We supply field equipment to army engineer and reconnaissance units, who want one small unarmed aircraft for looking ahead and for carrying relay sets, sensors or medical supplies.
We need an electric quadcopter that we can list in our catalogue and support with spares.

1. It is sold in the 13 inch class, so its rotors are 13 inches (330 mm) across.
2. It lifts a 3.5 kg load under the belly. Our load frames bolt up with four M3 screws on a 100 mm circle. They stand on skids of their own, or the crew uses a stand.
3. Ready to fly without a load, it weighs 6.1 kg, batteries included.
4. It hovers for 30 minutes without a load, drawing 1 kW, from the 29.6 V lithium packs that the units already charge.
5. To fit the transport crate, it measures no more than 1.1 m across the propeller tips and 250 mm high with antennas on.
6. It carries our stock video camera, 22 mm square with an M2 thread in each side. The crew sets it with a hand tool anywhere from level to 35 degrees up.
7. Control runs on 915 MHz and should reach 10 km in line of sight. Video goes out on 5.8 GHz through an antenna with an SMA plug.
8. Packs are changed in the field without tools. In flight no lead may reach a propeller.
9. It works in dry weather from -10 to 40 °C and, without a load, lands on flat hard ground.
10. We expect to sell 2,000 a year. Parts should cost under 1,200 dollars an aircraft, packs not counted.

# The design

**Ten kilograms on four 13 inch rotors**

I expect 6.2 kg ready to fly, so with the load the rotors hold up 9.7 kg, or 95 N: 24 N each. To climb and steer I want twice that, and take 50 N a rotor. This is the worst case in flight for arms and mounts. Unloaded, full throttle gives 200 N / 6.2 kg, about 3.3 g, and that presses the packs onto their deck.

**How far out the rotors sit**

The crate allows a motor diagonal of 1,100 - 330 = 770 mm. I use 670. The propellers turn at the height of the packs, and at 670 their tips still pass about 33 mm from the nearest pack corner. Taking the whole 770 would lengthen each arm by 50 mm and raise its bending at the root by 50/162, or 31%, for nothing the brief asks.

**Arms: tube or flat strip, carbon or phenolic**

The arm's free length, from motor axis to the face of the outer root clamp, is 162 mm, so 50 N bends it with 8.1 N m. A flat arm 46 wide and 3 thick, cut in one with the body, would see 8,100/69 = 117 MPa. That is about all that phenolic laminate takes. A 25 x 1 tube sees 8,100/435 = 19 MPa, and 23 MPa across the screw holes inside the clamp.

Carbon would be several times stiffer, but it costs more, and I put the cost aim first: plates and tubes are phenolic laminate. It also insulates the boards and lets radio through. The price is flexibility. With a modulus near 8 GPa the tube alone lets the tip rise about 2.2 mm at full thrust, and the body plates' bending adds to that. With some 0.4 kg at the tip, the arm rings at 40 Hz or lower. Hover turns at 91 Hz, so every run-up passes through the resonance. At the edges of the holes the stress is about three times the 23 MPa. Both need testing.

Two aluminium clamps, 46 mm apart, grip the tube at each end. The outer root clamp takes 50 x 211.5/46 = 230 N. Each clamp is split with a 0.5 mm gap, so its screws close on the tube. Screws also enter holes in the tube at both ends and key it against twisting.

The body is two 3 mm plates with 31 mm between them. They carry an arm's moment as push and pull, 10.6 N m / 34 mm = 311 N in each. Between an arm's two clamps they also bend, with some 56 MPa beside the window there, about half of what the laminate takes. That leaves out fatigue and the stress rise at the window's corners, so the plates need testing too.

**Packs above, load below**

The belly belongs to the load, and a pack 56 mm high won't fit between the plates. Both packs therefore lie side by side on a deck 23 mm above the upper plate. Stacked, they would also fit under 250 mm, but their centre would sit 28 mm higher. Each pack lies on a rubber pad under two hook-and-loop straps, so no tool is needed. Its 10 Ah of cells fill only some 47 mm of the height. Firm foam under them, 9 mm thick, fills the sleeve and keeps the leads level with the keeper behind.

The load hangs on four press nuts, closed on top, whose heads lie on the lower plate, so the load pulls them tighter. At 2 g each carries 3.5 x 19.6/4 = 17 N. With skids on the load, the aircraft needs no legs, only 6 mm polyurethane pads under the arms' roots and tips.

**The motors**

A geared motor would be lighter, but adds a wearing stage at 10,000 rpm. I use a direct-drive outrunner, with a bought stator of 39 x 20 mm.

| Case | Torque needed | Motor gives |
|---|---|---|
| Hover | 0.32 N m | 0.7 rated |
| Hover with load | 0.50 N m | 0.7 rated |
| Full throttle, 10,000 rpm | 1.05 N m | 1.3 peak |

These torques are estimates. At 400 rpm/V the motor makes 0.024 N m per ampere, so full throttle takes 44 A of the controller's 60.

Two 696 bearings carry the shaft. Lift passes through a washer under the lower inner ring, steel on steel; an O-ring under the shaft's collar takes up the play. Aluminium seats grow away from steel rings when warm, so the rings are bonded in.

**Ninety amps through each plug**

Hover draws 1,000/29.6 = 34 A. In a burst the four controllers may take 45 A each, 180 A in all. The two 10 Ah packs work in parallel, each with its own XT90 plug and 100 A fuse. A moulded keeper behind the packs holds both sockets and parks both balance plugs, away from the propellers.

The power board sits in the middle, with the flight controller above it. Each speed controller lies on a finned heat sink in line with its arm. Three phase leads leave each motor outward, turn down inside an end cap and run through the tube to a keyed plug.

**Camera and antennas**

The camera sits in a small frame between two moulded nylon cheeks. Two M2 screws squeeze the cheeks onto it, and ledges stop it at 0 and 40 degrees. Hollow flares outside the cheeks take a knock from the side first.

The control antenna stands on a tail mast, clear of packs and power leads. Upright, mast and whip would reach 9 + 203 + 89 = 301 mm, over the crate's height, so the mast leans back. The video antenna leans out from an ear on the camera cradle.

**Making 2,000 a year**

- Plates are routed from 3 mm sheet, with inside corners that a small cutter can follow. One tip plate serves above and below the tube, so 16,000 a year are alike.
- Clamps are milled from 6061; motor bases and bell tops are turned, then milled.
- Shafts are headed from 420 stainless, turned, hardened and ground.
- Landing pads and end caps are moulded in TPU. Propellers, mast, camera frame and lead keeper are glass-filled nylon, and the cradle is plain nylon for toughness. All have draft, and thick places are cored.
- Stators, magnets, bearings, radios, camera, packs and connectors are bought.

**Putting it together**

Motors and arms are built on the bench. The lower plate takes its clamps, pads, boards and mast, then the arms with their phase plugs. The upper plate closes the clamps. Nose, lead keeper, deck and packs follow, and the propellers go on last, after the senses of rotation are checked.

A propeller comes off with one nut. Changing an arm means taking off packs, deck, lead keeper, nose and upper plate, and cutting the tie round the pack leads. I accept that for a stiff, simple body.

**Check against the brief**

- 13 inch rotors: met, 330 mm.
- 3.5 kg load: to be tested; estimated thrust is twice the loaded weight. The bolt circle is met. Power leads pass over the rear nut, 13 mm above the belly, and through an open nut a long screw could short the packs. The closed nuts stop it 8 mm up. A screw that ends there leaves the load loose, so the load's screws must reach 5 to 7 mm into the belly. I have to ask the buyer whether those of the load frames do.
- 6.1 kg: missed. The estimate is 6.2 kg: 6.09 for the pieces, of which the packs are 3.2, and some 0.13 for the leads. Packs of 12 Ah would make it 6.8. The last 0.1 kg has still to come off, and the model doesn't have that saving. Where it can be spared has to be worked out when the first aircraft is weighed.
- 30 minutes at 1 kW: missed. 80% of the packs' 592 Wh lasts only 28 minutes at 1 kW, and 30 minutes at up to 947 W. Packs of 12 Ah would give 34 minutes at 1 kW, but weigh 0.6 kg more. At 6.2 kg the shafts take 4 x 0.324 x 574 = 744 W, so at 947 W the drive must be about 80% efficient, as the radios take a share too. The hover test must show that the aircraft needs no more than 947 W; otherwise it needs larger packs.
- 29.6 V: met. Whether the units' own packs have this size and these plugs is still to be asked.
- Crate: met, 1,000 mm over the tips and about 210 mm high.
- Camera: 35 degrees up is met, as the upper stop stands at 40. Level isn't assured: the lower stop stands right at 0, and its ledge must be cut back by the moulding tolerance.
- Radio: bands and SMA plug met; 10 km to be tested.
- Packs without tools: met. Leads clear of propellers: to be tested with both packs plugged in; the model has the black plug hanging free.
- -10 to 40 °C: to be tested.
- Flat hard ground: to be tested. The lower plate is only 6 mm up, and screw heads hang below it, so stones will touch.
- Cost: not costed. Phenolic laminate, shared tip plates and moulded fittings serve it, but the parts must be priced before release.

Other trade-offs: full throttle is for bursts only, as it puts 90 A on each plug. That is the plug's whole peak rating, so if the packs share unevenly, the controllers' 45 A limit must come down. The flight controller must end each burst by cutting back to the motors' rated 0.7 N m, which still carries the load. The model doesn't have this yet, and how soon has to be measured. The stator's teeth run saturated, by estimate at about 2 T. The motors are open, with only bearing shields and varnish against dirt, and nothing is sealed against rain. Blade roots need a spin and fatigue test.

I won't release the aircraft until the length of a burst is measured and its limit set in the flight controller.

design.py (build123d, millimetres) builds the pieces and their assembly, and ends with product, the parts list, where each made piece names the folder of its shop programs. Its other words: bodies: what moves as one, the first standing still; joins: how the copies of a body hold; joints: a tree, each at 0 in the pose drawn; stops: copies that meet at the end of a range; cables: drawn only; order: each copy with the way it comes from, and how far; show: about six seconds of the product at work; yearly: how many are made in a year; spec: the ratings, loads, sizes and flows of such a product; drives: what moves each axis; tools: tool points with their payload; balances: it walks, flies, swims or balances. Part 1 of 3:

FILE: design.py
import math

from build123d import *

# The nose points to -y. Along an arm, x runs outward from the centre and y across.
# Pads and caps are moulded in hard polyurethane, the cradle in tough black nylon, mast and lead keeper in glass-filled nylon.

BASE = (Align.CENTER, Align.CENTER, Align.MIN)
HANG = (Align.CENTER, Align.CENTER, Align.MAX)
FLIP = Rot(X=180)
SIDES = (1, -1)
M3, M3_CORE, M3_CLEAR, M3_HEAD = 3, 2.5, 3.2, 5.7
M2, M2_CLEAR = 2, 2.3
LEAD_IN = 0.3
DRAFT, SEAT_DRAFT = 1, 0.7

# Frame
ARM_ANGLES = {"front left": -45, "rear left": 45, "rear right": 135, "front right": 225}
MOTOR_RADIUS = 335
PLATE = 3
PAD_HIGH, PAD_SEAT, PAD_BORE, PAD_WALL = 6, 3.5, 6.4, 2.5
PAD_POCKET, PAD_POCKET_Y = (7, 6), 8.8
TOE_FROM, TOE_END, TOE_WIDE, ARCH_TOP, ARCH_FOOT = 16, 28, 50, 26, 33
RUNNER_SLOT, RUNNER_SLOT_Y = (34, 3.4), 18.8
CLAMP_WIDE, CLAMP_HIGH, CLAMP_THICK, CLAMP_GAP, CLAMP_EDGE = 41, 31, 7.5, 0.5, 0.4
CLAMP_HALF = (CLAMP_HIGH - CLAMP_GAP) / 2
CLAMP_PITCH, CLAMP_SCREWS = 46, 35
ROOT_RADIUS = 146.5
ROOT_CLAMPS = [ROOT_RADIUS + s * CLAMP_PITCH / 2 for s in (-1, 1)]
TIP_CLAMPS = [MOTOR_RADIUS + s * CLAMP_PITCH / 2 for s in (-1, 1)]
LOWER_Z = PAD_HIGH
FLOOR_Z = LOWER_Z + PLATE
TUBE_Z = FLOOR_Z + CLAMP_HIGH / 2
UPPER_Z = FLOOR_Z + CLAMP_HIGH
ROOF_Z = UPPER_Z + PLATE
TUBE_D, TUBE_FROM, TUBE_LONG = 25, 118, 250
TUBE_WALL, KEY_HOLE, RELIEF_HOLE, GROMMET_GRIP = 1, 3.1, 3.6, 0.4
BODY_HALF, BODY_BLEND = 98, 25
LOBE_WIDE, LOBE_END, CORNER = 46, 176, 5
LOBE_WINDOW, WINDOW_CORNER = (32, 24), 3
TONGUE = [(35, BODY_HALF), (31.5, 120), (31.5, 144.5)]
TIP_LONG, TIP_WAIST = 58, 40
TIP_WINDOW, TIP_WINDOW_AT, TIP_BORE = (6, 10), 13.5, 10
SMALL_WINDOW, SMALL_WINDOW_AT = (15, 18), (57, 81)
UPPER_WINDOWS = [(0, 0, 78, 78), (53.5, 0, 17, 26), (-53.5, 0, 17, 26), (0, 64, 84, 38), (0, -58, 84, 26), (65, 47, 32, 36), (-65, 47, 32, 36), (65, -47, 32, 36), (-65, -47, 32, 36)]
LOWER_WINDOWS = [(0, 72, 36, 28), (83, 0, 16, 40)]
PAYLOAD_PCD = 100  # four M3 press nuts for a load under the belly
LOAD_NUT_HIGH, LOAD_NUT_TAP = 7, 5  # closed on top, to stop a long screw below the power leads
SPACER_D, SPACER_TAP = 6, 9
LUG_SCREWS = [(sx * 93.5, sy * 29) for sx in SIDES for sy in SIDES]
LUG_OUTLINE, LUG_EYE, LUG_ROUND, LUG_HOLE = [(88, 34), (98, 34), (103, 20), (114, 10)], 118.5, 8, 8.5

# Deck and packs
DECK_SPACER = 23
DECK_Z = ROOF_Z + DECK_SPACER
DECK_WIDE, DECK_LONG, DECK_SINK = 184, 188, 6.8
DECK_POSTS = [(sx * 72, sy * y) for sx in SIDES for sy in SIDES for y in (78, 21)]
DECK_WINDOW_X, DECK_WINDOW_WIDE, DECK_WINDOWS = 41, 46, [(0, 62), (60, 44), (-60, 44)]
GRIP, GRIP_SIZE, GRIP_WINDOW, GRIP_NOTCH = 1.5, (60, 178), 2, 8
PACK_WIDE, PACK_HIGH, PACK_FRONT, PACK_REAR, PACK_GAP, PACK_EDGE = 92, 56, -93.5, 88, 15, 2
PACK_X = (PACK_GAP + PACK_WIDE) / 2
PACK_Z = DECK_Z + PLATE + GRIP
PACK_BULGE, PACK_OVAL, PACK_BUMPS, BUMP_BLEND = 12, (72, 42), (-28, 28), 4
STRAP_WIDE, STRAP_THICK, STRAP_Y, STRAP_SLOT = 25, 2, (-54, 48), (15.2, 28)
STRAP_TAIL, SHORT_TAIL = 10, -3  # below the pack's underside
BUCKLES = {"left": 40, "right front": 17, "right rear": 51}
BUCKLE_WIRE, BUCKLE_SPAN, BUCKLE_RISE, LEFT_BOW = 3, 8, 3.7, 4

# Motor, heights from the top of its plate
MOTOR_PCD, LEG_WIDE, LEG_REACH, LEG_HIGH = 30, 7, 19, 6
HUB_D, BOSS_D, BOSS_TOP, BASE_BORE = 22, 19, 40, 13
BEARING_D, BEARING_WIDE, BEARING_SPLIT, BALL_CIRCLE, BALL_D, BALL_PLAY = 15, 5, 8.9, 10.5, 2.8, 0.05  # 696
BEARING_Z = (4, BOSS_TOP - BEARING_WIDE)
STATOR_D, STATOR_HIGH, STATOR_Z, TEETH, TOOTH_WIDE, YOKE_D, SHOE, SLOT_MOUTH = 39, 20, 19, 12, 3.2, 24, 1.2, 1.8
COIL_IN, COIL_OUT, COIL_END = 12.2, 17.5, 4.5
POLES, AIR_GAP, MAGNET_HIGH, MAGNET_WIDE, GLUE = 14, 0.3, 22, 7.2, 0.03
COMB_HIGH, COMB_SLOT = 2, MAGNET_WIDE + 0.1
CAN_D, CAN_BORE, CAN_Z, CAN_TOP = 47, 43, 11.5, 43  # half a pole's flux is 1.5 to 1.9 T in this wall
BELL_SPIGOT, BELL_RIM, BELL_ROOM_D, BELL_ROOM, BELL_SEAT, BELL_SEAT_D = 3, 44, 40, 46, 54, 20
SERRATIONS, SERRATION, SERRATION_DEEP, SERRATION_FROM = 21, 1.5, 0.4, 6.5
FIN_PAIRS, FIN, FIN_SLOT, FIN_ROOT, FIN_CREST, FIN_IN, FIN_OUT, WINDOW_ROOT = 7, 1.6, 3.2, 11.5, 14, 53, 49, 2
FIN_CURVE = ((CAN_D / 2 - FIN_CREST) ** 2 + (FIN_IN - FIN_OUT) ** 2) / (2 * (FIN_IN - FIN_OUT))
SHAFT_D, SHAFT_FOOT, SHAFT_TOP, COLLAR_D, SEAT_D, SEAT_TOP, THREAD_FROM, SHAFT_TAP = 6, BEARING_Z[0], 75, 8.8, 6.5, 53.5, 62, 7
PRELOAD_CORD, PRELOAD_SQUEEZE = 1.5, 0.35  # 29 N, and 5 N with both bearings at their narrowest
COLLAR_Z = BOSS_TOP + PRELOAD_CORD - PRELOAD_SQUEEZE
BEARING_SEAT, JOURNAL = BEARING_D + 0.02, SHAFT_D - 0.01  # the seat leaves room for retaining compound
PRESS = 0.03
WASHER_D, WASHER_THICK = 8, 1

# Propeller, 13 x 8. Rows: radius; leading edge across and high; trailing edge across and high; thickness
PROP_HUB_D, PROP_HUB_HIGH, PROP_HUB_ROUND, PROP_BORE, PROP_PARTING, PROP_EDGE = 20.5, 9.5, 2, 6.1, 5, 0.8
PROP_POCKETS, PROP_POCKET_D, PROP_POCKET_AT, PROP_POCKET_DEEP = 8, 3.4, 6.6, 7
BLADE = [(4, 8.6, 6, -9, 2.5, 4.4), (9, 7.8, 7.2, -7.7, 1.9, 4.3), (15, 8.3, 9.4, -7, 1, 4.2), (26, 11, 12.5, -8, -0.5, 4.2), (40, 13, 14, -12, -2.5, 4), (57, 14, 14, -17, -2.5, 3.7),
         (78, 14.5, 12.6, -16.8, -0.5, 3.2), (100, 14, 10.7, -15, 1.3, 2.8), (125, 11.6, 8.2, -12.2, 2, 2.2), (145, 8.8, 6.2, -9, 2.2, 1.7),
         (158, 6.2, 5, -6.8, 2.3, 1.4), (165, 2.5, 4, -5.5, 2.4, 1.1)]
AEROFOIL = [(0.04, 0.5), (0.14, 0.86), (0.32, 1), (0.56, 0.83), (0.8, 0.44)]  # share of the chord, share of the thickness
BELLY = 0.15
PROP_ANGLES = {"front left": 55, "rear left": 131, "rear right": 49, "front right": 124}
SENSE = {"front left": -1, "rear left": 1, "rear right": -1, "front right": 1}

# End cap, from the motor's axis and the tube's
CAP_FROM, CAP_TO, CAP_WIDE, CAP_TOP, CAP_CHAMFER, CAP_PLAY = 29.5, 41, 28.4, 27, 3, 0.4
SPIGOT_LONG, SPIGOT_PLAY, SPIGOT_WALL, CAP_WALL = 20, 0.1, 1.6, 1.8
CAP_POCKET = [(7.5, 12.4), (12, 8.6), (12, 22.6), (10, 24.8), (7.5, 24.8)]
HOOD_FROM, HOOD_WIDE, HOOD_HIGH = 22, 15, 6
PHASE_D, PHASE_PITCH, PHASE_BEND, PHASE_TURN, PHASE_WAY = 3, 3.1, 10, 27.5, 10
PHASE_Z = ROOF_Z + PHASE_D / 2 + 0.2

# Nose, from the middle between the front posts
NOSE_Y, NOSE_HALF, NOSE_SPACER = -140, 32, 44
NOSE_Z = FLOOR_Z + NOSE_SPACER
NOSE_POSTS = [(s * 27.5, y) for s in SIDES for y in (0, 38)]
NOSE_BOLTS, NOSE_NUTS = [(s * 28, 50) for s in SIDES], [(s * 20, 51) for s in SIDES]
NOSE_OUTLINE = [(22, -7), (NOSE_HALF, -4), (NOSE_HALF, 56)]
NOSE_WINDOW, NOSE_WINDOW_Y = (25, 26), 20
NOSE_HOLES = [(13, 3.5, 3), (-13, 3.5, 3), (0, 39, 2)]
TAIL_POSTS = [(s * 40, 91) for s in SIDES]
SIDE_POSTS = [(s * 68.5, 0) for s in SIDES]
BODY_POSTS = SIDE_POSTS + [(x, NOSE_Y + y) for x, y in NOSE_BOLTS] + TAIL_POSTS
CLINCH_SHANK, CLINCH_HOLE = 4.2, 4.1  # laminate doesn't flow, so the nut's shank is pressed in tight
SLEEVE_D, SLEEVE_BORE = 9.8, 6.2
CHEEK_IN, CHEEK_WALL = 15, 3.8  # at the pivot's height
CHEEK = [(0, 0), (-6, 0), (-29, 2.5), (-39, 7.5), (-48, 17), (-48, 28), (-41, 39), (-32, NOSE_SPACER), (0, NOSE_SPACER)]  # side view
CHEEK_ROUND, CHIN_ROUND = 15, 3
CHEEK_INSIDE, CHEEK_OUTSIDE = [(27, -1), (21.8, -11), (CHEEK_IN, -26.5), (16.4, -50)], [(31.9, -1), (26, -11.5), (CHEEK_IN + CHEEK_WALL, -30), (18.4, -50)]  # plan
FLARE = [(-1, 31.7, 20, 31.2), (-9, 30.9, 21, 27.3), (-16, 30.1, 22, 22.5), (-23, 29.4, 23, 19.3), (-30, 28.7, 24, 18.3), (-37, 28, 24, 18.2), (-44, 27.2, 24, 18.1)]  # y; flank: x, height; x inside the cheek
FLARE_TOP, MOUTH_AT, MOUTH_LEAN = 40, (-39.5, 11), 32
SCOOP, SCOOP_END = [(12, 11), (25.8, 11), (26, 26), (21, 29.5), (12, 29.5)], -15.5  # the slot in the flare, seen from ahead
CHIN_POCKET, CHIN_DEEP = [(18.5, -32), (24, -32), (27.8, -8), (25, -8), (18.5, -22)], 8.5
CHIN_PIN_AT, CHIN_PIN = (25.3, -10), (3.8, 27)
LEDGE = (7, 4)
CROSS_WALL_Y, CRADLE_WALL, LEAD_NOTCH = -3.5, 3.4, (26, 26)
SIDE_WALL = [(0, 15), (22, 26), (33, ROOF_Z - FLOOR_Z)]  # its lower edge
HEEL_D = 8.6
EAR_PAD = (0.3, 40)  # the wall leans the other way under an ear
EAR_AT, EAR_LEAN, EAR_THICK, EAR_ROUND, EAR_ROOT, SMA_HOLE = (44, 21, 37.5), 23, 4, 8, (11, 37), 6.6  # 1/4-36 SMA
PIVOT = (-25, 23.5)
TILT, TILT_RANGE = 20, (0, 40)
FRAME_SIZE, FRAME_BACK, FRAME_FRONT, CAMERA_SIZE, CAMERA_PLAY = 28, 3, 5, 22, 0.3
PIVOT_SEAT, PIVOT_BORE, PIVOT_PAD = 18, 4.3, (5.6, 1)
ANTENNA_LONG = 175

# Mast, side view from the middle of its foot
MAST_Y, MAST_WIDE, MAST_DEEP, MAST_SLOPE = 131, 12.5, 12, 42
MAST_FOOT, MAST_BOSS, MAST_WALL, MAST_RIB = (36, 26, 3), (8.4, 9.5), 3, 1.6
MAST_SCREWS = [(sx * 13, sy * 7) for sx in SIDES for sy in SIDES]
MAST_TIES, TIE_SEAT = [(95.5, 81), (127, 102.5)], 4
# Corners and their radii: below the ties, between them, and above them
MAST_FRONT = [[(-12, 0, 0), (-11, 13, 4), (19, 22, 40), (47, 37, 40), (68.5, 56.5, 2), (69.5, 59.3, 1.2), (71.5, 60, 2), (75, 67, 4), (75.5, 69.5, 1.2), (77.5, 70.2, 2), (83.5, 78, 2), (85.5, 79, 1.5),
               (86.2, 81, 1.2), (87.6, 81.8, 1), (88, 84.6, 0.7)],
              [(93.3, 89, 1), (97, 90, 2), (98, 91.3, 1.5), (100, 91.8, 2), (107.5, 99, 2), (116, 101.5, 4), (119, 104.5, 2), (119.5, 106.1, 0.7)],
              [(124.8, 110.4, 1), (128.5, 111, 2), (129.5, 112.3, 1.5), (131.5, 112.8, 2), (138.5, 120, 7), (148, 118.7, 12), (165.5, 110.5, 4)]]
MAST_BACK = [[(13, 0, 0), (27, 3, 20), (57, 23, 40), (88, 59, 40)], [(111.5, 85, 1), (116, 84, 2)], [(141, 107, 6), (153, 102.5, 4), (162, 103.5, 4)]]
MAST_CHANNEL = [(-9, -1), (-8.3, 10.7), (20, 19.3), (48.5, 34.5), (72, 56), (79, 68), (91, 81), (109, 96.3), (117.5, 99), (131, 109), (136, 111), (136.5, 125), (170, 125), (170, -1)]
MAST_RIBS = [(12, 3), (36, 17), (58, 32), (78, 55)]  # y, lower edge
DISH_AT, DISH_SLOPE, DISH_D, DISH_DEEP = (103.7, 95.4), 44, 8.6, 1.2
FORK_WINDOW_AT, FORK_WINDOW, FORK_WINDOW_SLOPE = (146.5, 110), (12, 3), -20
WHIP_AT, WHIP_LEAN, WHIP_LONG, WHIP_STUD, STUD_LONG = (162, 122), 27.5, 89, 4, 7

# Mast head, from the whip's foot and along the whip
HEAD_BAR, HEAD_FRONT, HEAD_BACK, HEAD_LONG, HEAD_SCREW = (23, 2.4), 1, 6, 16, (3.2, -12.5)
CLIP_AT, CLIP_BORE, CLIP_WALL, CLIP_MOUTH = (4.9, -4.5), 3.6, 1.3, 1.6
INSERT_D, INSERT_LONG = 4, 6

# Boards and what carries them
BOARD, STACK, STACK_SPACER = 1.6, 30.5, 8.5
STACK_HOLES = [(sx * STACK / 2, sy * STACK / 2) for sx in SIDES for sy in SIDES]
BOARD_Z = FLOOR_Z + STACK_SPACER
BOARD_TOP = BOARD_Z + BOARD
POWER_ACROSS, POWER_THICK, POWER_PAD_AT, POWER_PAD_PITCH = 76, 2, 31, 11
POWER_TOP = BOARD_Z + POWER_THICK
PACK_PADS = {"plus": (2.9, 0), "minus": (8.7, 28)}  # a pair of each, to both sides of the middle
ESC_RADIUS, ESC_SIZE, ESC_PAD_X, ESC_PHASE_X, ESC_PHASE_PITCH, ESC_PIN, ESC_SIGNAL = 66, (52, 72), -21, 20, 6.5, 3, (-10.5, 29.5)
ESC_CORNERS = (6, 10)  # toward the middle, toward the tube
ESC_HOLES = [(x, s * 19) for x in (-8.5, 21) for s in SIDES]
SINK_FROM, SINK_TO, SINK_WIDE, SINK_NOTCH, SINK_RECESS, SINK_WEB, SINK_SLOT, SINK_SLOTS = -12.5, 25, 46, (15, 23.2), 0.8, 2.3, 4.8, 5
SINK_BED, SINK_LAND_Y, SINK_PITCH, SINK_ROUND, GAP_PAD = (-4.5, 17), 15.3, 6.1, 3.5, 1
FC_SIZE, FC_HOLE, FC_SOCKET, GROMMET_LIP = 60, 4, 6, 1.2
NUT_HIGH, USB_AT, USB_WAY, BOOT_AT, BOOT_WAY = 2.4, (0, 19.5), (12, 16), (0, -19.5), 4.2
FC_Z = POWER_TOP + NUT_HIGH + STACK_SPACER + GROMMET_LIP
VTX_Y, VTX_SIZE, VTX_HIGH, VTX_LUG, FAN_HIGH = -121, 36, 13, 2, 7
VTX_Z = FLOOR_Z + DECK_SPACER
RECEIVER_AT, RECEIVER, RECEIVER_TIES, TIE_SLOT = (-86.5, 10), (17, 7.5), (1, 19), (3.2, 6.5)  # its section under the ties
SLEEVE = [(0, 18, 8.6), (4.5, 17.7, 8.2), (9, 16.9, 7.4), (13.5, 17.7, 8.2), (18, 18.2, 8.6), (22, 17.6, 7.4), (25, 15, 4.8)]  # from the middle, wide, high
RECEIVER_CORE, RECEIVER_LEAD_D = 1, 2.4  # one core, and the bundle of four
TIE_WIDE, TIE_THICK = 3, 0.9
TIE_SLOT_X = RECEIVER_AT[0] + RECEIVER[0] / 2 + TIE_SLOT[0] / 2
COAX_D, PACK_LEAD_D, LINK_D, SIGNAL_D = 1.8, 5.5, 4.2, 1.8
PLUG_SIZE, PLUG_PITCH, PLUG_LONG, PLUG_NOSE, SOCKET_LONG = (21, 10), 11, 34, 11, 28  # XT90
LEAD_TIE_Y, LEAD_BUNDLE = 90.5, 2 * PACK_PADS["minus"][0] + PACK_LEAD_D
BALANCE_PLUG = (25, 5.7, 7.5)  # JST XH, 9 poles
PLUGS = [Pos(11, 110, 105) * Rot(Y=-120) * Rot(Z=180), Pos(-100, 116, 89.5) * Rot(Y=-120) * Rot(Z=128)]

# Lead keeper, on the upper plate's tail
SOCKETS = [PLUGS[0] * Pos(Z=PLUG_LONG - PLUG_NOSE), Pos(5, 134, 87) * Rot(X=180)]
KEEPER_SCREWS, KEEPER_FOOT, KEEPER_Y, KEEPER_FACE, KEEPER_THICK, KEEPER_WALL = [(s * 28, LEAD_TIE_Y) for s in SIDES], 12, 102.5, 105, 3, 2
KEEPER_OUTLINE = [(-37, ROOF_Z), (37, ROOF_Z), (50, 70), (50, 84), (-14, 84), (-26, 101), (-44, 91), (-85, 91), (-85, 77), (-58, 70)]
KEEPER_WINDOW = [(-42, 66), (-33, 56), (-16, 56), (-16, 66)]
HOLDER_DEEP, HOLDER_PLAY, POCKET_DEEP, POCKET_GRIP = 14, 0.2, 5.5, 0.1
TROUGH = (PLUG_SIZE[0] + HOLDER_PLAY + 2 * KEEPER_WALL, HOLDER_DEEP + KEEPER_WALL)
BALANCE_PLUGS = [Pos(x, KEEPER_FACE + BALANCE_PLUG[2], z) * Rot(X=90) for x, z in ((33, 77), (-68, 84))]


def turned(points, angle):
    c, s = math.cos(math.radians(angle)), math.sin(math.radians(angle))
    return [(x * c - y * s, x * s + y * c) for x, y in points]


def on_arms(points):
    return [p for angle in ARM_ANGLES.values() for p in turned(points, angle)]


def rise(run, angle=DRAFT):
    return run * math.tan(math.radians(angle))


def mirrored(half):
    """An outline from its half at +x."""
    return half + [(-x, y) for x, y in reversed(half)]


CLAMP_HOLES = [(sx * CLAMP_PITCH / 2, sy * CLAMP_SCREWS / 2) for sx in SIDES for sy in SIDES]
KEY_HOLES = [(s * CLAMP_PITCH / 2, 0) for s in SIDES]
MOTOR_HOLES = on_arms([(MOTOR_PCD / 2, 0)])
SINK_SCREWS = [ESC_HOLES[0], ESC_HOLES[3]]
PAYLOAD_NUTS = [p for angle in range(0, 360, 90) for p in turned([(PAYLOAD_PCD / 2, 0)], angle)]
VTX_POSTS = [(x, VTX_Y + y) for x, y in STACK_HOLES]


def outward(points, radius):
    return [(radius + x, y) for x, y in points]


def centre_outline(tongues):
    """The square body with its four lobes and their windows."""
    with BuildSketch() as outline:
        Rectangle(2 * BODY_HALF, 2 * BODY_HALF)
        for angle in (45, -45):
            RectangleRounded(2 * LOBE_END, LOBE_WIDE, CORNER, rotation=angle)
        fillet([v for v in outline.vertices() if abs(max(abs(v.X), abs(v.Y)) - BODY_HALF) < 0.01], BODY_BLEND)
        if tongues:
            half = [(x, -y) for x, y in reversed(TONGUE)] + TONGUE
            Polygon(*mirrored(half), align=None)
            fillet([v for v in outline.vertices() if abs(v.X) < TONGUE[0][0] + 1], CORNER - 1)
        with PolarLocations(ROOT_RADIUS, 4, 45):
            RectangleRounded(*LOBE_WINDOW, WINDOW_CORNER, mode=Mode.SUBTRACT)
    return outline.sketch


def tip_outline():
    """The waisted outline of tip plates and tip pads."""
    with BuildSketch() as outline:
        Rectangle(TIP_LONG, LOBE_WIDE)
        dip, run = (LOBE_WIDE - TIP_WAIST) / 2, CLAMP_PITCH / 2 - 2
        radius = (run * run + dip * dip) / (2 * dip)
        with Locations(*[(0, s * (TIP_WAIST / 2 + radius)) for s in SIDES]):
            Circle(radius, mode=Mode.SUBTRACT)
        fillet(outline.vertices(), CORNER)
    return outline.sketch


def make_lower_plate():
    with BuildPart() as plate:
        with BuildSketch():
            add(centre_outline(True))
            for x, y, wide, long in LOWER_WINDOWS:
                with Locations((x, y)):
                    RectangleRounded(wide, long, CORNER, mode=Mode.SUBTRACT)
            with Locations(*[(TIE_SLOT_X, y) for y in RECEIVER_TIES]):
                SlotOverall(TIE_SLOT[1], TIE_SLOT[0], rotation=90, mode=Mode.SUBTRACT)
        extrude(amount=PLATE)
        with Locations(*on_arms(outward(CLAMP_HOLES + KEY_HOLES, ROOT_RADIUS) + outward(SINK_SCREWS, ESC_RADIUS)), *BODY_POSTS, *STACK_HOLES, *VTX_POSTS,
                       *[(x, NOSE_Y + y) for x, y in NOSE_POSTS], *[(x, MAST_Y + y) for x, y in MAST_SCREWS]):
            Hole(M3_CLEAR / 2)
        with Locations(*PAYLOAD_NUTS):
            Hole(CLINCH_HOLE / 2)
    return plate.part


def make_upper_plate():
    with BuildPart() as plate:
        with BuildSketch():
            add(centre_outline(False))
            for x, y, wide, long in UPPER_WINDOWS:
                with Locations((x, y)):
                    RectangleRounded(wide, long, CORNER, mode=Mode.SUBTRACT)
            with GridLocations(2 * SMALL_WINDOW_AT[0], 2 * SMALL_WINDOW_AT[1], 2, 2):
                RectangleRounded(*SMALL_WINDOW, WINDOW_CORNER, mode=Mode.SUBTRACT)
            with Locations(*[(s * (LEAD_BUNDLE + TIE_SLOT[0]) / 2, LEAD_TIE_Y) for s in SIDES]):
                SlotOverall(TIE_SLOT[1], TIE_SLOT[0], rotation=90, mode=Mode.SUBTRACT)
        extrude(amount=PLATE)
        with Locations(*on_arms(outward(CLAMP_HOLES + KEY_HOLES, ROOT_RADIUS)), *BODY_POSTS, *DECK_POSTS):
            Hole(M3_CLEAR / 2)
        with Locations(*[(x, NOSE_Y + y) for x, y in NOSE_NUTS], *KEEPER_SCREWS, *LUG_SCREWS):
            Hole(CLINCH_HOLE / 2)
    return plate.part


def make_deck():
    with BuildPart() as deck:
        with BuildSketch():
            RectangleRounded(DECK_WIDE, DECK_LONG, CORNER)
            with Locations(*[(0, y) for y in STRAP_Y]):
                RectangleRounded(*STRAP_SLOT, 2, mode=Mode.SUBTRACT)
            with Locations(USB_AT):  # way for the USB plug
                RectangleRounded(*USB_WAY, WINDOW_CORNER, mode=Mode.SUBTRACT)
            for y, long in DECK_WINDOWS:
                with Locations(*[(s * DECK_WINDOW_X, y) for s in SIDES]):
                    RectangleRounded(DECK_WINDOW_WIDE, long, CORNER, mode=Mode.SUBTRACT)
        extrude(amount=PLATE)
        with Locations(*[(x, y, PLATE) for x, y in DECK_POSTS]):
            CounterSinkHole(M3_CLEAR / 2, DECK_SINK / 2, counter_sink_angle=90)
        with Locations(BOOT_AT):  # a pin reaches the boot button
            Hole(BOOT_WAY / 2)
    return deck.part


def grip_outline():
    """Corners and their radii; the outer edge is notched round the deck screws."""
    x, y = (size / 2 for size in GRIP_SIZE)
    floor, half = DECK_POSTS[0][0] - DECK_WINDOW_X - GRIP_NOTCH / 2, GRIP_NOTCH / 2
    notches = [corner for at in sorted({y for _, y in DECK_POSTS}) for corner in ((x, at - half, 0.5), (floor, at - half, 2), (floor, at + half, 2), (x, at + half, 0.5))]
    return [(-x, -y, CORNER), (x, -y, CORNER), *notches, (x, y, CORNER), (-x, y, CORNER)]


def make_grip_pad():
    """A rubber frame under each pack"""
    corners = grip_outline()
    with BuildPart() as pad:
        with BuildSketch():
            with BuildLine():
                FilletPolyline(*[(x, y) for x, y, _ in corners], radius=[r for _, _, r in corners], close=True)
            make_face()
            for y, long in DECK_WINDOWS:
                with Locations((0, y)):
                    RectangleRounded(DECK_WINDOW_WIDE + GRIP_WINDOW, long + GRIP_WINDOW, CORNER, mode=Mode.SUBTRACT)
        extrude(amount=GRIP)
    return pad.part


def make_nose_plate():
    with BuildPart() as plate:
        with BuildSketch() as outline:
            Polygon(*mirrored(NOSE_OUTLINE), align=None)
            fillet(outline.vertices(), WINDOW_CORNER)
            with Locations((0, NOSE_WINDOW_Y)):
                RectangleRounded(*NOSE_WINDOW, WINDOW_CORNER, mode=Mode.SUBTRACT)
        extrude(amount=PLATE)
        with Locations(*NOSE_POSTS, *NOSE_BOLTS, *NOSE_NUTS):
            Hole(M3_CLEAR / 2)
        for x, y, d in NOSE_HOLES:
            with Locations((x, y)):
                Hole(d / 2)
    return plate.part


def make_side_lug():
    """An eye for a lanyard or an antenna, about the middle between its screws."""
    x0 = LUG_SCREWS[0][0]
    side = [(x - x0, y) for x, y in LUG_OUTLINE]
    with BuildPart() as lug:
        with BuildSketch() as outline:
            with BuildLine():
                tip = turned([(LUG_ROUND, 0)], 60)[0]
                tip = (LUG_EYE - x0 + tip[0], tip[1])
                Polyline(*[(x, -y) for x, y in reversed(side + [tip])], *side, tip)
                ThreePointArc(tip, (LUG_EYE - x0 + LUG_ROUND, 0), (tip[0], -tip[1]))
            make_face()
            fillet([v for v in outline.vertices() if abs(v.Y) > side[0][1] - 1], WINDOW_CORNER)
            fillet([v for v in outline.vertices() if any(abs(abs(v.Y) - y) < 0.01 for _, y in side[2:])], 3 * CORNER)
            with Locations((LUG_EYE - x0, 0)):
                Circle(LUG_HOLE / 2, mode=Mode.SUBTRACT)
        extrude(amount=PLATE)
        with Locations(*[(0, y) for _, y in LUG_SCREWS[:2]]):
            Hole(M3_CLEAR / 2)
    return lug.part


def make_tip_plate():
    """One plate serves above the tube, under the motor, and below it."""
    with BuildPart() as plate:
        with BuildSketch():
            add(tip_outline())
            Circle(TIP_BORE / 2, mode=Mode.SUBTRACT)
            with PolarLocations(TIP_WINDOW_AT, 4):
                SlotOverall(TIP_WINDOW[1], TIP_WINDOW[0], rotation=90, mode=Mode.SUBTRACT)
        extrude(amount=PLATE)
        with Locations(*CLAMP_HOLES, *KEY_HOLES, *MOTOR_HOLES):
            Hole(M3_CLEAR / 2)
    return plate.part


def core_pin(d, long, angle=DRAFT):
    """A moulded hole that is d across at z = 0 and widens upward."""
    return Solid.make_cone(d / 2, d / 2 + rise(long, angle), long)


def make_tip_pad():
    """A landing pad on two screws of its own. The plate screws' heads bear on the plate, in the pad's four bores."""
    with BuildPart() as pad:
        extrude(tip_outline().moved(Pos(Z=PAD_HIGH)), -PAD_HIGH, taper=2 * DRAFT)
        with BuildSketch(Plane.XY.offset(PAD_HIGH)):
            RectangleRounded(CLAMP_PITCH - PAD_BORE - 2 * PAD_WALL, TIP_WAIST - 2 * PAD_WALL, WINDOW_CORNER)
            with GridLocations(CLAMP_PITCH, 2 * PAD_POCKET_Y, 2, 2):
                RectangleRounded(*PAD_POCKET, 1.5)
            for angle in (0, 90):
                Rectangle(TIP_WAIST, 0.6 * PAD_WALL, rotation=angle, mode=Mode.SUBTRACT)
        extrude(amount=PAD_WALL - PAD_HIGH, taper=DRAFT, mode=Mode.SUBTRACT)
        with Locations(*CLAMP_HOLES):
            add(core_pin(PAD_BORE, PAD_HIGH), mode=Mode.SUBTRACT)
        with Locations(*KEY_HOLES):
            add(core_pin(M3_CLEAR, PAD_HIGH), mode=Mode.SUBTRACT)
            add(core_pin(PAD_BORE, PAD_SEAT).moved(Pos(Z=PAD_SEAT) * FLIP), mode=Mode.SUBTRACT)
    return pad.part


def make_root_pad():
    """A foot with two runners, each ending in a sharp, splayed toe. Its two screws sit in the arch between them."""
    end = LOBE_END - ROOT_RADIUS
    side = [(-end, LOBE_WIDE / 2), (TOE_FROM, LOBE_WIDE / 2), (TOE_END, TOE_WIDE / 2)]
    with BuildPart() as pad:
        with BuildSketch(Plane.XY.offset(PAD_HIGH)) as outline:
            Polygon(*[(x, -y) for x, y in side], *reversed(side), align=None)
            fillet(outline.vertices().group_by(Axis.X)[0], CORNER)
        extrude(amount=-PAD_HIGH, taper=DRAFT)
        with BuildSketch(Plane.YZ):
            Polygon(*mirrored([(ARCH_FOOT / 2, 0), (ARCH_TOP / 2, PAD_SEAT)]), align=None)
        extrude(amount=end, both=True, mode=Mode.SUBTRACT)
        with BuildSketch(Plane.XY.offset(PAD_HIGH)):  # the runners are cored from above
            with GridLocations(0, 2 * RUNNER_SLOT_Y, 1, 2):
                SlotOverall(*RUNNER_SLOT)
        extrude(amount=PAD_WALL - PAD_HIGH, taper=DRAFT, mode=Mode.SUBTRACT)
        with Locations(*CLAMP_HOLES):
            add(core_pin(PAD_BORE, PAD_HIGH), mode=Mode.SUBTRACT)
        with Locations(*KEY_HOLES):
            add(core_pin(M3_CLEAR, PAD_HIGH), mode=Mode.SUBTRACT)
    return pad.part


def clamp_half(screw_d):
    """Two screws draw the halves over their gap onto the tube, and the middle hole takes a key or pad screw. Lies flat: the tube's axis is z, the face for the plate at +y."""
    with BuildPart() as half:
        with BuildSketch() as outline:
            with Locations((0, CLAMP_GAP / 2)):
                Rectangle(CLAMP_WIDE, CLAMP_HALF, align=(Align.CENTER, Align.MIN))
            Circle(TUBE_D / 2, mode=Mode.SUBTRACT)
            chamfer([v for v in outline.vertices() if abs(v.X) < TUBE_D / 2 + 1], CLAMP_EDGE)
        extrude(amount=CLAMP_THICK / 2, both=True)
        with BuildSketch(Plane.XZ):
            with GridLocations(CLAMP_SCREWS, 0, 2, 1):
                Circle(screw_d / 2)
            Circle(M3 / 2)
        extrude(amount=-CLAMP_HIGH, mode=Mode.SUBTRACT)
    return half.part


def make_upper_clamp():
    return clamp_half(M3_CLEAR)


def make_lower_clamp():
    return clamp_half(M3)


def make_arm_tube():
    with BuildPart() as tube:
        with BuildSketch(Plane.YZ):
            Circle(TUBE_D / 2)
            Circle(TUBE_D / 2 - TUBE_WALL, mode=Mode.SUBTRACT)
        extrude(amount=TUBE_LONG)
        with Locations(*[(r - TUBE_FROM, 0) for r in ROOT_CLAMPS]):  # key holes
            Cylinder(KEY_HOLE / 2, TUBE_D, align=BASE, mode=Mode.SUBTRACT)
            Cylinder(RELIEF_HOLE / 2, TUBE_D, align=HANG, mode=Mode.SUBTRACT)  # room for the root pad's screws as the pad gives
        with Locations(*[(r - TUBE_FROM, 0) for r in TIP_CLAMPS]):  # the tip pad's screws key the motor mount from below
            Cylinder(KEY_HOLE / 2, TUBE_D, align=HANG, mode=Mode.SUBTRACT)
    return tube.part


def make_end_cap():
    """Covers the phase leads where they turn over the plate's end into the tube, and comes off without them.
    A spigot guides it in the tube, and the outer pad screw locks the spigot."""
    roof, spigot, socket = ROOF_Z - TUBE_Z + 0.3, (TUBE_D - SPIGOT_PLAY) / 2 - TUBE_WALL, TUBE_FROM + TUBE_LONG - MOTOR_RADIUS
    nose, floor, skirt, along = socket - SPIGOT_LONG, CAP_TO - CAP_WALL, (TUBE_D + CAP_PLAY) / 2, Rot(Y=90)
    tip = spigot - rise(SPIGOT_LONG, SEAT_DRAFT)
    with BuildPart() as cap:
        with BuildSketch(Plane.YZ.offset(CAP_FROM)) as face:
            Circle(CAP_WIDE / 2)
            Rectangle(CAP_WIDE, CAP_TOP, align=(Align.CENTER, Align.MIN))
            chamfer(face.vertices().group_by(Axis.Y)[-1], CAP_CHAMFER)
        extrude(amount=CAP_TO - CAP_FROM, taper=DRAFT)
        chamfer(cap.faces().sort_by(Axis.X)[-1].edges(), 0.6)
        with BuildSketch(Plane.YZ.offset(CAP_FROM)) as hood:
            with Locations((0, roof)):
                Rectangle(HOOD_WIDE, HOOD_HIGH, align=(Align.CENTER, Align.MIN))
            fillet(hood.vertices().group_by(Axis.Y)[-1], 2)
        extrude(amount=HOOD_FROM - CAP_FROM, taper=DRAFT)
        add(revolved([(0, CAP_FROM), (skirt + LEAD_IN, CAP_FROM), (skirt, socket), (0, socket)]).moved(along), mode=Mode.SUBTRACT)
        add(revolved([(0, nose), (tip - LEAD_IN, nose), (tip, nose + 2 * LEAD_IN), (spigot, socket), (0, socket)]).moved(along))  # the spigot
        add(core_pin(2 * (spigot - SPIGOT_WALL), floor - nose, SEAT_DRAFT).moved(Pos(X=floor) * along * FLIP), mode=Mode.SUBTRACT)
        with BuildSketch(Plane.YZ.offset(nose)):  # the leads' way
            RectangleRounded(PHASE_WAY + 2 * rise(floor - nose), roof + HOOD_HIGH - CAP_WALL, 1, align=(Align.CENTER, Align.MIN))
        extrude(amount=floor - nose, taper=DRAFT, mode=Mode.SUBTRACT)
        with BuildSketch(Plane.YZ.offset(CAP_FROM)) as pockets:
            Polygon(*CAP_POCKET, align=None)
            fillet(pockets.vertices(), 0.8)
            mirror(about=Plane.YZ)
        extrude(amount=floor - CAP_FROM, taper=DRAFT, mode=Mode.SUBTRACT)
        with Locations(KEY_HOLES[0]):
            add(core_pin(M3_CLEAR, TUBE_D, SEAT_DRAFT).moved(FLIP), mode=Mode.SUBTRACT)
    return cap.part


def spacer(long, tapped=True):
    with BuildPart() as part:
        Cylinder(SPACER_D / 2, long, align=BASE)
        chamfer(part.edges().filter_by(GeomType.CIRCLE), LEAD_IN)
        Hole((M3_CORE if tapped else M3_CLEAR) / 2)
        if tapped:
            with Locations((0, 0, 0), (0, 0, long - SPACER_TAP)):
                Cylinder(M3 / 2, SPACER_TAP, align=BASE, mode=Mode.SUBTRACT)
    return part.part


def make_body_spacer():
    return spacer(CLAMP_HIGH)


def make_deck_spacer():
    return spacer(DECK_SPACER)


def make_nose_spacer():
    return spacer(NOSE_SPACER)


def make_stack_spacer():
    return spacer(STACK_SPACER, tapped=False)


def revolved(profile):
    with BuildPart() as part:
        with BuildSketch(Plane.XZ):
            Polygon(*profile, align=None)
        revolve()
    return part.part


def make_motor_base():
    c, seat = LEAD_IN, BEARING_SEAT / 2
    with BuildPart() as base:
        with BuildSketch() as cross:
            for angle in (45, -45):
                Rectangle(2 * LEG_REACH + 2, LEG_WIDE, rotation=angle)
            Circle(HUB_D / 2)
            fillet([v for v in cross.vertices() if math.hypot(v.X, v.Y) < HUB_D / 2 + 0.1], 3.5)
            Circle(LEG_REACH, mode=Mode.INTERSECT)
        extrude(amount=LEG_HIGH)
        add(revolved([(0, 0), (HUB_D / 2, 0), (HUB_D / 2, STATOR_Z), (BOSS_D / 2 - GLUE, STATOR_Z), (BOSS_D / 2 - GLUE, BOSS_TOP - c), (BOSS_D / 2 - GLUE - c, BOSS_TOP), (0, BOSS_TOP)]))
        low, high = BEARING_Z[0] + BEARING_WIDE, BEARING_Z[1]
        add(revolved([(0, 0), (seat + c, 0), (seat, c), (seat, low), (BASE_BORE / 2, low), (BASE_BORE / 2, high), (seat, high), (seat, BOSS_TOP - c), (seat + c, BOSS_TOP), (0, BOSS_TOP)]), mode=Mode.SUBTRACT)
        with Locations(*MOTOR_HOLES):
            Hole(M3 / 2)
    return base.part


def make_bell_top():
    """Seven pairs of fins carry the rim and draw air through the windings. A comb under the spigot spaces the magnets, and the serrated seat bites the propeller."""
    c, foot, spigot = LEAD_IN, CAN_TOP - BELL_SPIGOT - COMB_HIGH, (CAN_BORE - GLUE) / 2
    with BuildPart() as bell:
        with BuildSketch(Plane.XZ):
            with BuildLine():
                body = Polyline((FIN_CREST, FIN_IN), (BELL_SEAT_D / 2 + 1, FIN_IN), (BELL_SEAT_D / 2, BELL_SEAT), (SEAT_D / 2, BELL_SEAT), (SEAT_D / 2, BELL_ROOM), (BELL_ROOM_D / 2, BELL_ROOM),
                                (BELL_ROOM_D / 2, foot), (spigot - c, foot), (spigot, foot + c), (spigot, CAN_TOP), (CAN_D / 2, CAN_TOP), (CAN_D / 2, FIN_OUT))
                RadiusArc(body @ 0, body @ 1, FIN_CURVE)
            make_face()
        revolve()
        add(extrude(bell_windows().moved(Pos(Z=BELL_RIM)), BELL_SEAT, dir=(0, 0, 1), mode=Mode.PRIVATE), mode=Mode.SUBTRACT)
        with BuildSketch(Plane.XY.offset(foot)):  # the comb
            with PolarLocations(CAN_BORE / 2, POLES):
                Rectangle(CAN_D - BELL_ROOM_D, COMB_SLOT)
        extrude(amount=COMB_HIGH, mode=Mode.SUBTRACT)
        with BuildSketch(Plane.XY.offset(BELL_SEAT)):  # the serrations
            with PolarLocations(SERRATION_FROM + BELL_SEAT_D / 4, SERRATIONS):
                SlotOverall(BELL_SEAT_D / 2, SERRATION)
        extrude(amount=-SERRATION_DEEP, mode=Mode.SUBTRACT)
    return bell.part


def bell_windows():
    """The slot within each pair of fins and the window between two pairs, both open to the rim."""
    half, side = 180 / FIN_PAIRS, FIN_SLOT / 2 + FIN
    apex = side / math.sin(math.radians(half))
    with BuildSketch() as window:
        Polygon((apex, 0), *[(apex + x, y) for s in (-1, 1) for x, y in turned([(CAN_D / 2, 0)], s * half)], align=None)
        fillet(window.vertices().sort_by(Axis.X)[0], WINDOW_ROOT)
    with BuildSketch() as cuts:
        with PolarLocations(0, FIN_PAIRS, half):
            add(window.sketch)
        with PolarLocations(FIN_ROOT + CAN_D / 4, FIN_PAIRS):
            SlotOverall(CAN_D / 2, FIN_SLOT)
    return cuts.sketch


def make_flux_ring():
    c, a, b = LEAD_IN, CAN_BORE / 2, CAN_D / 2
    return revolved([(a, CAN_Z), (b - c, CAN_Z), (b, CAN_Z + c), (b, CAN_TOP), (a + c, CAN_TOP), (a, CAN_TOP - c)])


def make_motor_shaft():
    c, r, seat = LEAD_IN, SHAFT_D / 2, (SEAT_D + PRESS) / 2
    return revolved([(M3 / 2, SHAFT_FOOT), (JOURNAL / 2 - c, SHAFT_FOOT), (JOURNAL / 2, SHAFT_FOOT + c), (JOURNAL / 2, COLLAR_Z), (COLLAR_D / 2, COLLAR_Z), (COLLAR_D / 2, BELL_ROOM), (seat, BELL_ROOM),
                     (seat, SEAT_TOP - 0.5), (r, SEAT_TOP), (r, SHAFT_TOP - 0.6), (r - 0.6, SHAFT_TOP), (1, SHAFT_TOP), (0, SHAFT_TOP - 1.7),
                     (0, SHAFT_FOOT + SHAFT_TAP + 2.7), (1.25, SHAFT_FOOT + SHAFT_TAP + 2), (1.25, SHAFT_FOOT + SHAFT_TAP), (M3 / 2, SHAFT_FOOT + SHAFT_TAP)])


def ring(bore, outside, high):
    with BuildPart() as part:
        Cylinder(outside / 2, high, align=BASE)
        Hole(bore / 2)
    return part.part


def make_bearing_outer_ring():
    """With its row of balls, drawn as one bead"""
    with BuildPart() as outer:
        add(ring(BEARING_SPLIT + 0.1, BEARING_D, BEARING_WIDE))
        with Locations((0, 0, BEARING_WIDE / 2)):
            Torus(BALL_CIRCLE / 2, BALL_D / 2)
    return outer.part


def make_bearing_inner_ring():
    with BuildPart() as inner:
        add(ring(SHAFT_D, BEARING_SPLIT, BEARING_WIDE))
        with Locations((0, 0, BEARING_WIDE / 2)):
            Torus(BALL_CIRCLE / 2, BALL_D / 2 + BALL_PLAY, mode=Mode.SUBTRACT)
    return inner.part


def make_shaft_washer():
    return ring(M3_CLEAR, WASHER_D, WASHER_THICK)


def make_stator_core():
    with BuildPart() as core:
        with BuildSketch():
            Circle(STATOR_D / 2)
            Circle(STATOR_D / 2 - SHOE, mode=Mode.SUBTRACT)
            with PolarLocations(STATOR_D / 2, TEETH, 180 / TEETH):
                Rectangle(4 * SHOE, SLOT_MOUTH, mode=Mode.SUBTRACT)
            with PolarLocations((STATOR_D - SHOE) / 4, TEETH):
                Rectangle((STATOR_D - SHOE) / 2, TOOTH_WIDE)
            Circle(YOKE_D / 2)
            Circle(BOSS_D / 2, mode=Mode.SUBTRACT)
        extrude(amount=STATOR_HIGH)
    return core.part


def make_stator_winding():
    """Twelve coils and the ring of links under them."""
    with BuildPart() as coil:
        for r, end in ((COIL_IN, COIL_END - 1), (COIL_OUT, COIL_END)):
            with BuildSketch(Plane.YZ.offset(r)):
                with Locations((0, STATOR_HIGH / 2)):
                    SlotOverall(STATOR_HIGH + 2 * end, 2 * r * math.tan(math.pi / TEETH) - 0.4, rotation=90)
        loft()
        Box(STATOR_D, TOOTH_WIDE + 0.1, STATOR_HIGH, align=BASE, mode=Mode.SUBTRACT)
    with BuildPart() as winding:
        with PolarLocations(0, TEETH):
            add(coil.part)
        with Locations((0, 0, -COIL_END - 0.5)):
            add(ring(2 * COIL_IN + 1, 2 * COIL_IN + 8, 2.5))
    return winding.part

def make_magnet():
    """An arc with parallel flanks, whose broken corners lead it into the comb."""
    with BuildPart() as magnet:
        with BuildSketch(Plane.YZ) as flanks:
            Rectangle(MAGNET_WIDE, MAGNET_HIGH, align=(Align.CENTER, Align.MIN))
            chamfer(flanks.vertices(), LEAD_IN)
        extrude(amount=CAN_D)
        add(ring(STATOR_D + 2 * AIR_GAP, CAN_BORE - 2 * GLUE, MAGNET_HIGH), mode=Mode.INTERSECT)
    return magnet.part


def blade_section(row, hand):
    """The aerofoil at one radius; its edges keep a land for the mould"""
    r, lead_y, lead_z, trail_y, trail_z, thick = row
    spot = lambda share, lift: Vector(r, hand * (lead_y + (trail_y - lead_y) * share), lead_z + (trail_z - lead_z) * share + lift)
    skins = [[spot(share, way * (PROP_EDGE / 2 + part * (thick - PROP_EDGE) * full)) for share, full in [(0, 0), *AEROFOIL, (1, 0)]] for way, part in ((1, 1 - BELLY), (-1, BELLY))]
    steps = [0, *(math.sqrt(share) for share, _ in AEROFOIL), 1]
    return Wire([Edge.make_spline(skins[0], parameters=steps), Edge.make_line(skins[0][-1], skins[1][-1]), Edge.make_spline(skins[1], parameters=steps), Edge.make_line(skins[1][0], skins[0][0])])


def propeller(hand, bored=True):
    """hand 1 turns anticlockwise seen from above."""
    lean, r = math.tan(math.radians(DRAFT)), PROP_HUB_D / 2
    with BuildPart() as prop:
        add(revolved([(0, 0), (r - lean * PROP_PARTING, 0), (r, PROP_PARTING), (r - lean * (PROP_HUB_HIGH - PROP_PARTING), PROP_HUB_HIGH), (0, PROP_HUB_HIGH)]))
        fillet(prop.edges().filter_by(GeomType.CIRCLE).sort_by(Axis.Z)[-1], PROP_HUB_ROUND)
        with PolarLocations(0, 2):
            add(Solid.make_loft([blade_section(row, hand) for row in BLADE]))
        if bored:
            Hole(PROP_BORE / 2)
        with PolarLocations(PROP_POCKET_AT, PROP_POCKETS):
            Cone(PROP_POCKET_D / 2, PROP_POCKET_D / 2 - lean * PROP_POCKET_DEEP, PROP_POCKET_DEEP, align=BASE, mode=Mode.SUBTRACT)
    return prop.part


def make_propeller_ccw():
    return propeller(1)


def make_propeller_cw():
    return propeller(-1)


EAR = Pos(*EAR_AT) * Rot(Y=EAR_LEAN)


def cheek_side():
    with BuildSketch(Plane.YZ) as side:
        Polygon(*reversed(CHEEK), align=None)
        fillet([v for v in side.vertices() if v.X < 0], CHEEK_ROUND)
    return side.sketch


def cheek_line(points, shift):
    """A face of the cheek in plan: it sweeps in from the post to the camera, and opens again beside the lens."""
    spots = [Vector(x + shift, y) for x, y in points]
    return [Edge.make_spline(spots[:-1], [Vector(-0.35, -1), Vector(0, -1)]), Edge.make_tangent_arc(spots[-2], (0, -1), spots[-1])]


def between(inner, outer):
    return Face(Wire([*inner, *outer, Edge.make_line(inner[0] @ 0, outer[0] @ 0), Edge.make_line(inner[-1] @ 1, outer[-1] @ 1)]))


def camera_room():
    """From the middle plane to just inside a cheek's wall."""
    wall = cheek_line(CHEEK_INSIDE, 1.5)
    middle = [Edge.make_line((0, (wall[0] @ 0).Y), (0, (wall[-1] @ 1).Y))]
    return Solid.extrude(between(middle, wall).moved(Pos(Z=-CORNER)), (0, 0, NOSE_SPACER + 2 * CORNER))


def scoop_core(ahead, more=0):
    """The long slot between a cheek and its flare, from so far ahead of its mouth, and so much larger all round."""
    with BuildPart() as core:
        for y in (MOUTH_AT[0] - ahead, SCOOP_END + more):
            with BuildSketch(Plane.XZ.offset(-y)) as section:
                Polygon(*SCOOP, align=None)
                fillet(section.vertices(), 2.5)
                offset(amount=rise(MOUTH_AT[0] - y) + more)
        loft()
    return core.part


def cheek():
    """A curved wall with a hollow flare on its outside, which takes a blow before the camera does."""
    side = extrude(cheek_side(), 2 * NOSE_HALF, dir=(1, 0, 0), mode=Mode.PRIVATE)
    with BuildPart() as wall:
        leans = [(z, rise(z - PIVOT[1], SEAT_DRAFT)) for z in (-2, NOSE_SPACER + 2)]
        loft([between(cheek_line(CHEEK_INSIDE, lean), cheek_line(CHEEK_OUTSIDE, -lean)).moved(Pos(Z=z)) for z, lean in leans], ruled=True)
        add(side, mode=Mode.INTERSECT)
    with BuildPart() as part:
        for y, flank, shoulder, root in FLARE:
            with BuildSketch(Plane.XZ.offset(-y)):
                with BuildLine():
                    brow, high = flank - rise(shoulder), FLARE_TOP - shoulder
                    skin = Bezier((brow, shoulder), (brow - rise(0.7 * high), shoulder + 0.7 * high), (root + 0.5, FLARE_TOP - 0.85 * high), (root, FLARE_TOP))
                    Polyline(skin @ 1, (CHEEK_IN - 1, FLARE_TOP), (CHEEK_IN - 1, -1), (flank + rise(1), -1), skin @ 0)
                make_face()
        loft()
        add(side, mode=Mode.INTERSECT)
        fillet([e for e in part.edges() if min(v.X for v in e.vertices()) > SCOOP[1][0] and max(v.Z for v in e.vertices()) < FLARE[0][2] - 1], CHIN_ROUND)
        split(bisect_by=Plane(Pos(0, *MOUTH_AT) * Rot(X=-90 - MOUTH_LEAN)))
        add(scoop_core(CORNER), mode=Mode.SUBTRACT)
        add(camera_room(), mode=Mode.SUBTRACT)
        add(wall.part)
    return part.part


def chin_pocket():
    """Cores the flare's floor from below"""
    with BuildPart() as pocket:
        for z in (-1, CHIN_DEEP):
            with BuildSketch(Plane.XY.offset(z)) as outline:
                Polygon(*CHIN_POCKET, align=None)
                fillet(outline.vertices(), 1)
                offset(amount=-rise(z))
        loft()
        add(core_pin(*CHIN_PIN).moved(Pos(*CHIN_PIN_AT, CHIN_PIN[1]) * FLIP))
    return pocket.part


def tilt_ledge():
    """Ends the camera's tilt both ways"""
    y, z = PIVOT
    low, knee = z - FRAME_SIZE / 2, turned([(FRAME_BACK, 1.5)], -TILT_RANGE[1])[0]
    high = turned([(FRAME_BACK, FRAME_SIZE / 4)], -TILT_RANGE[1])[0]
    with BuildPart() as ledge:
        with BuildSketch(Plane.XY.offset(low - 1)):
            with Locations((CAMERA_SIZE / 2 + 0.6, y + FRAME_BACK)):
                Rectangle(*LEDGE, align=(Align.MIN, Align.MIN))
        extrude(amount=z + high[1] - low + 1, taper=SEAT_DRAFT)
        split(bisect_by=Plane(Pos(0, y + knee[0], z + knee[1]) * Rot(X=-90 - TILT_RANGE[1])))
    return ledge.part


def ear():
    """Leans outward; its hole widens inward, so that the pin draws straight up."""
    x, y, z = EAR_AT
    root = NOSE_HALF - CRADLE_WALL / 2
    with BuildPart() as part:
        with BuildSketch(Plane.XY.offset(z - 3 * EAR_THICK)):
            with BuildLine():
                a, b = [(x + u, y + v) for angle in (58, -80) for u, v in turned([(EAR_ROUND, 0)], angle)]
                Polyline(a, (root, EAR_ROOT[1]), (root, EAR_ROOT[0]), b)
                ThreePointArc(b, (x + EAR_ROUND - 0.5, y), a)
            make_face()
        extrude(amount=5 * EAR_THICK, dir=(0, 0, 1), taper=DRAFT)
        with Locations(EAR):
            Box(2 * NOSE_HALF, 2 * NOSE_HALF, EAR_THICK, align=HANG, mode=Mode.INTERSECT)
        relief = rise(EAR_THICK, EAR_LEAN + 2 * DRAFT) / 2
        with BuildSketch(Plane(EAR).offset(-EAR_THICK)):
            Circle(SMA_HOLE / 2)
        with BuildSketch(Plane(EAR * Pos(X=-relief))):
            Ellipse(SMA_HOLE / 2 + relief, SMA_HOLE / 2 + 0.5)
        loft(mode=Mode.SUBTRACT)
    return part.part


def lead_notch():
    """The way for the camera's lead through the cross wall"""
    with BuildPart() as notch:
        with BuildSketch(Pos(0, CROSS_WALL_Y)):
            Rectangle(LEAD_NOTCH[0], CRADLE_WALL + 2)
        extrude(amount=LEAD_NOTCH[1], taper=2 * DRAFT)
    return notch.part


def make_camera_cradle():
    """Slides over the four nose posts: two cheeks for the camera, and two ears for SMA jacks."""
    post_x, shelf, middle, root = NOSE_POSTS[0][0], SIDE_WALL[-1][1], NOSE_SPACER / 2, NOSE_HALF - CRADLE_WALL / 2
    with BuildPart() as half:
        with BuildSketch(Pos(NOSE_HALF - 0.4, 0, SIDE_WALL[0][1])):  # side wall
            Rectangle(CRADLE_WALL, NOSE_BOLTS[0][1], align=(Align.MAX, Align.MIN))
        extrude(amount=NOSE_SPACER - SIDE_WALL[0][1], taper=SEAT_DRAFT)
        with BuildSketch(Plane.XZ.offset(-EAR_ROOT[1])):  # pad under the ear
            Polygon((root, SIDE_WALL[0][1]), (NOSE_HALF - EAR_PAD[0], SIDE_WALL[0][1]), (NOSE_HALF, EAR_PAD[1]), (root, EAR_PAD[1]), align=None)
        extrude(amount=EAR_ROOT[1] - EAR_ROOT[0])
        with BuildSketch(Plane.YZ):
            Polygon((0, 0), (2 * NOSE_HALF, 0), (2 * NOSE_HALF, shelf), *reversed(SIDE_WALL), align=None)
        extrude(amount=NOSE_HALF, mode=Mode.SUBTRACT)
        for spot, d in ((NOSE_POSTS[1], SLEEVE_D - 0.4), (NOSE_BOLTS[0], HEEL_D), (NOSE_NUTS[0], HEEL_D)):  # bosses; the last two stand on the upper plate
            with Locations((*spot, shelf)):
                Cone(d / 2, d / 2 - rise(NOSE_SPACER - shelf), NOSE_SPACER - shelf, align=BASE)
        with BuildSketch(Pos(0, CROSS_WALL_Y)):  # cross wall
            Rectangle(2 * post_x, CRADLE_WALL)
        extrude(amount=NOSE_SPACER, taper=SEAT_DRAFT)
        add(lead_notch(), mode=Mode.SUBTRACT)
        split(bisect_by=Plane.YZ)
        with Locations(NOSE_POSTS[0]):
            Cone(SLEEVE_D / 2, SLEEVE_D / 2 - rise(NOSE_SPACER, SEAT_DRAFT), NOSE_SPACER, align=BASE)
        for feature in (cheek(), tilt_ledge(), ear()):
            add(feature)
        add(chin_pocket(), mode=Mode.SUBTRACT)
        with Locations(Pos(post_x, 0, middle), Pos(post_x, 0, middle) * FLIP, Pos(*NOSE_POSTS[1], shelf)):
            add(core_pin(SLEEVE_BORE, middle, SEAT_DRAFT), mode=Mode.SUBTRACT)
        with Locations((*NOSE_BOLTS[0], shelf), (*NOSE_NUTS[0], shelf)):
            add(core_pin(M3_CLEAR + 0.2, middle), mode=Mode.SUBTRACT)
        with Locations(Plane.YZ.offset(PIVOT_SEAT) * Pos(*PIVOT)):
            Cylinder(M2_CLEAR / 2, 2 * CHEEK_WALL, mode=Mode.SUBTRACT)
            add(core_pin(PIVOT_BORE, NOSE_HALF, SEAT_DRAFT), mode=Mode.SUBTRACT)
    with BuildPart() as cradle:
        add(half.part)
        mirror(about=Plane.YZ)
    return cradle.part


def make_camera_frame():
    """Widens the camera to the cheeks, on which it bears with two round pads; about the pivot, looking along -y."""
    with BuildPart() as frame:
        for deep in (FRAME_FRONT, -FRAME_BACK):
            with BuildSketch(Plane.XZ):
                RectangleRounded(2 * (CHEEK_IN - PIVOT_PAD[1]), FRAME_SIZE, 1)
            extrude(amount=deep, taper=DRAFT)
        Cylinder(PIVOT_PAD[0] / 2, 2 * CHEEK_IN, rotation=(0, 90, 0))
        for deep in (FRAME_FRONT, -FRAME_BACK):
            more = 2 * rise(abs(deep), SEAT_DRAFT)
            with BuildSketch(Plane.XZ.offset(deep)):
                Rectangle(CAMERA_SIZE + more, CAMERA_SIZE + CAMERA_PLAY + more)
            extrude(amount=-deep, taper=SEAT_DRAFT, mode=Mode.SUBTRACT)
        Cylinder(M2_CLEAR / 2, 2 * FRAME_SIZE, rotation=(0, 90, 0), mode=Mode.SUBTRACT)
    return frame.part


def make_camera():
    with BuildPart() as camera:
        with BuildSketch(Plane.XZ.offset(-9)):
            RectangleRounded(CAMERA_SIZE, CAMERA_SIZE, 1)
        extrude(amount=13)
        with BuildSketch(Plane.XZ.offset(4)):
            RectangleRounded(CAMERA_SIZE, CAMERA_SIZE, 1)
        with BuildSketch(Plane.XZ.offset(10)):
            RectangleRounded(15, 15, 7)
        loft()
        with Locations(Plane.XZ):  # M12 lens with its lock ring
            add(revolved([(0, 10), (7.4, 10), (7.4, 12), (6, 12), (6, 13.5), (7.2, 13.5), (7.2, 16), (6.8, 16.4), (7.2, 16.8), (7.2, 19), (8.5, 21), (8.5, 27.5), (8, 28), (6.5, 28), (6.1, 26.6), (6.5, 26.4),
                          (6.5, 26), (0, 26)]))
        with BuildSketch(Plane.XZ.offset(10.3)):  # the ring's knurl
            with PolarLocations(7.5, 24):
                Rectangle(0.8, 0.8, rotation=45)
        extrude(amount=2, mode=Mode.SUBTRACT)
        with Locations(*[Plane.YZ.offset(s * (CAMERA_SIZE / 2 - 2)) for s in SIDES]):
            Cylinder(M2 / 2, 4, mode=Mode.SUBTRACT)
    return camera.part


def make_camera_glass():
    with BuildPart() as glass:
        with BuildSketch():
            with BuildLine():
                Polyline((0, -27.8), (0, -26), (6.5, -26), (6.5, -26.4))
                RadiusArc((6.5, -26.4), (0, -27.8), 15.8)
            make_face()
        revolve(axis=Axis.Y)
    return glass.part


WHIP = Pos(0, *WHIP_AT) * Rot(X=-WHIP_LEAN)
TIE_PLACES = [Pos(0, *at) * Rot(X=MAST_SLOPE - 90) for at in MAST_TIES]
HEAD_PIN = WHIP * Pos(0, *HEAD_SCREW)
FORK_HALF = MAST_WIDE / 2 + rise((TIE_PLACES[0].inverse() * HEAD_PIN).position.Y)


def mast_edge(runs, side):
    """The corners of the front (1) or the back (-1), with a flat seat for each tie."""
    seats = [[(y + u, z + v, 0) for u, v in turned([(s * TIE_SEAT / 2, side * MAST_DEEP / 2) for s in (-1, 1)], MAST_SLOPE)] for y, z in MAST_TIES]
    return runs[0] + seats[0] + runs[1] + seats[1] + runs[2]


def mast_side():
    corners = mast_edge(MAST_BACK, -1) + mast_edge(MAST_FRONT, 1)[::-1]
    with BuildSketch(Plane.YZ) as side:
        Polygon(*[(y, z) for y, z, _ in corners], align=None)
        for y, z, radius in corners:
            if radius:
                fillet(side.vertices().sort_by_distance((y, z))[0], radius)
    return side.sketch


def mast_flanks(wide):
    """A long wedge, so wide on the mast's middle line, that narrows toward the front."""
    reach = 4 * MAST_DEEP
    with BuildPart() as wedge:
        with BuildSketch(Plane(TIE_PLACES[0])):
            Polygon(*mirrored([(wide / 2 + rise(y), y) for y in (-reach, reach)]), align=None)
        extrude(amount=WHIP_AT[0], both=True)
    return wedge.part
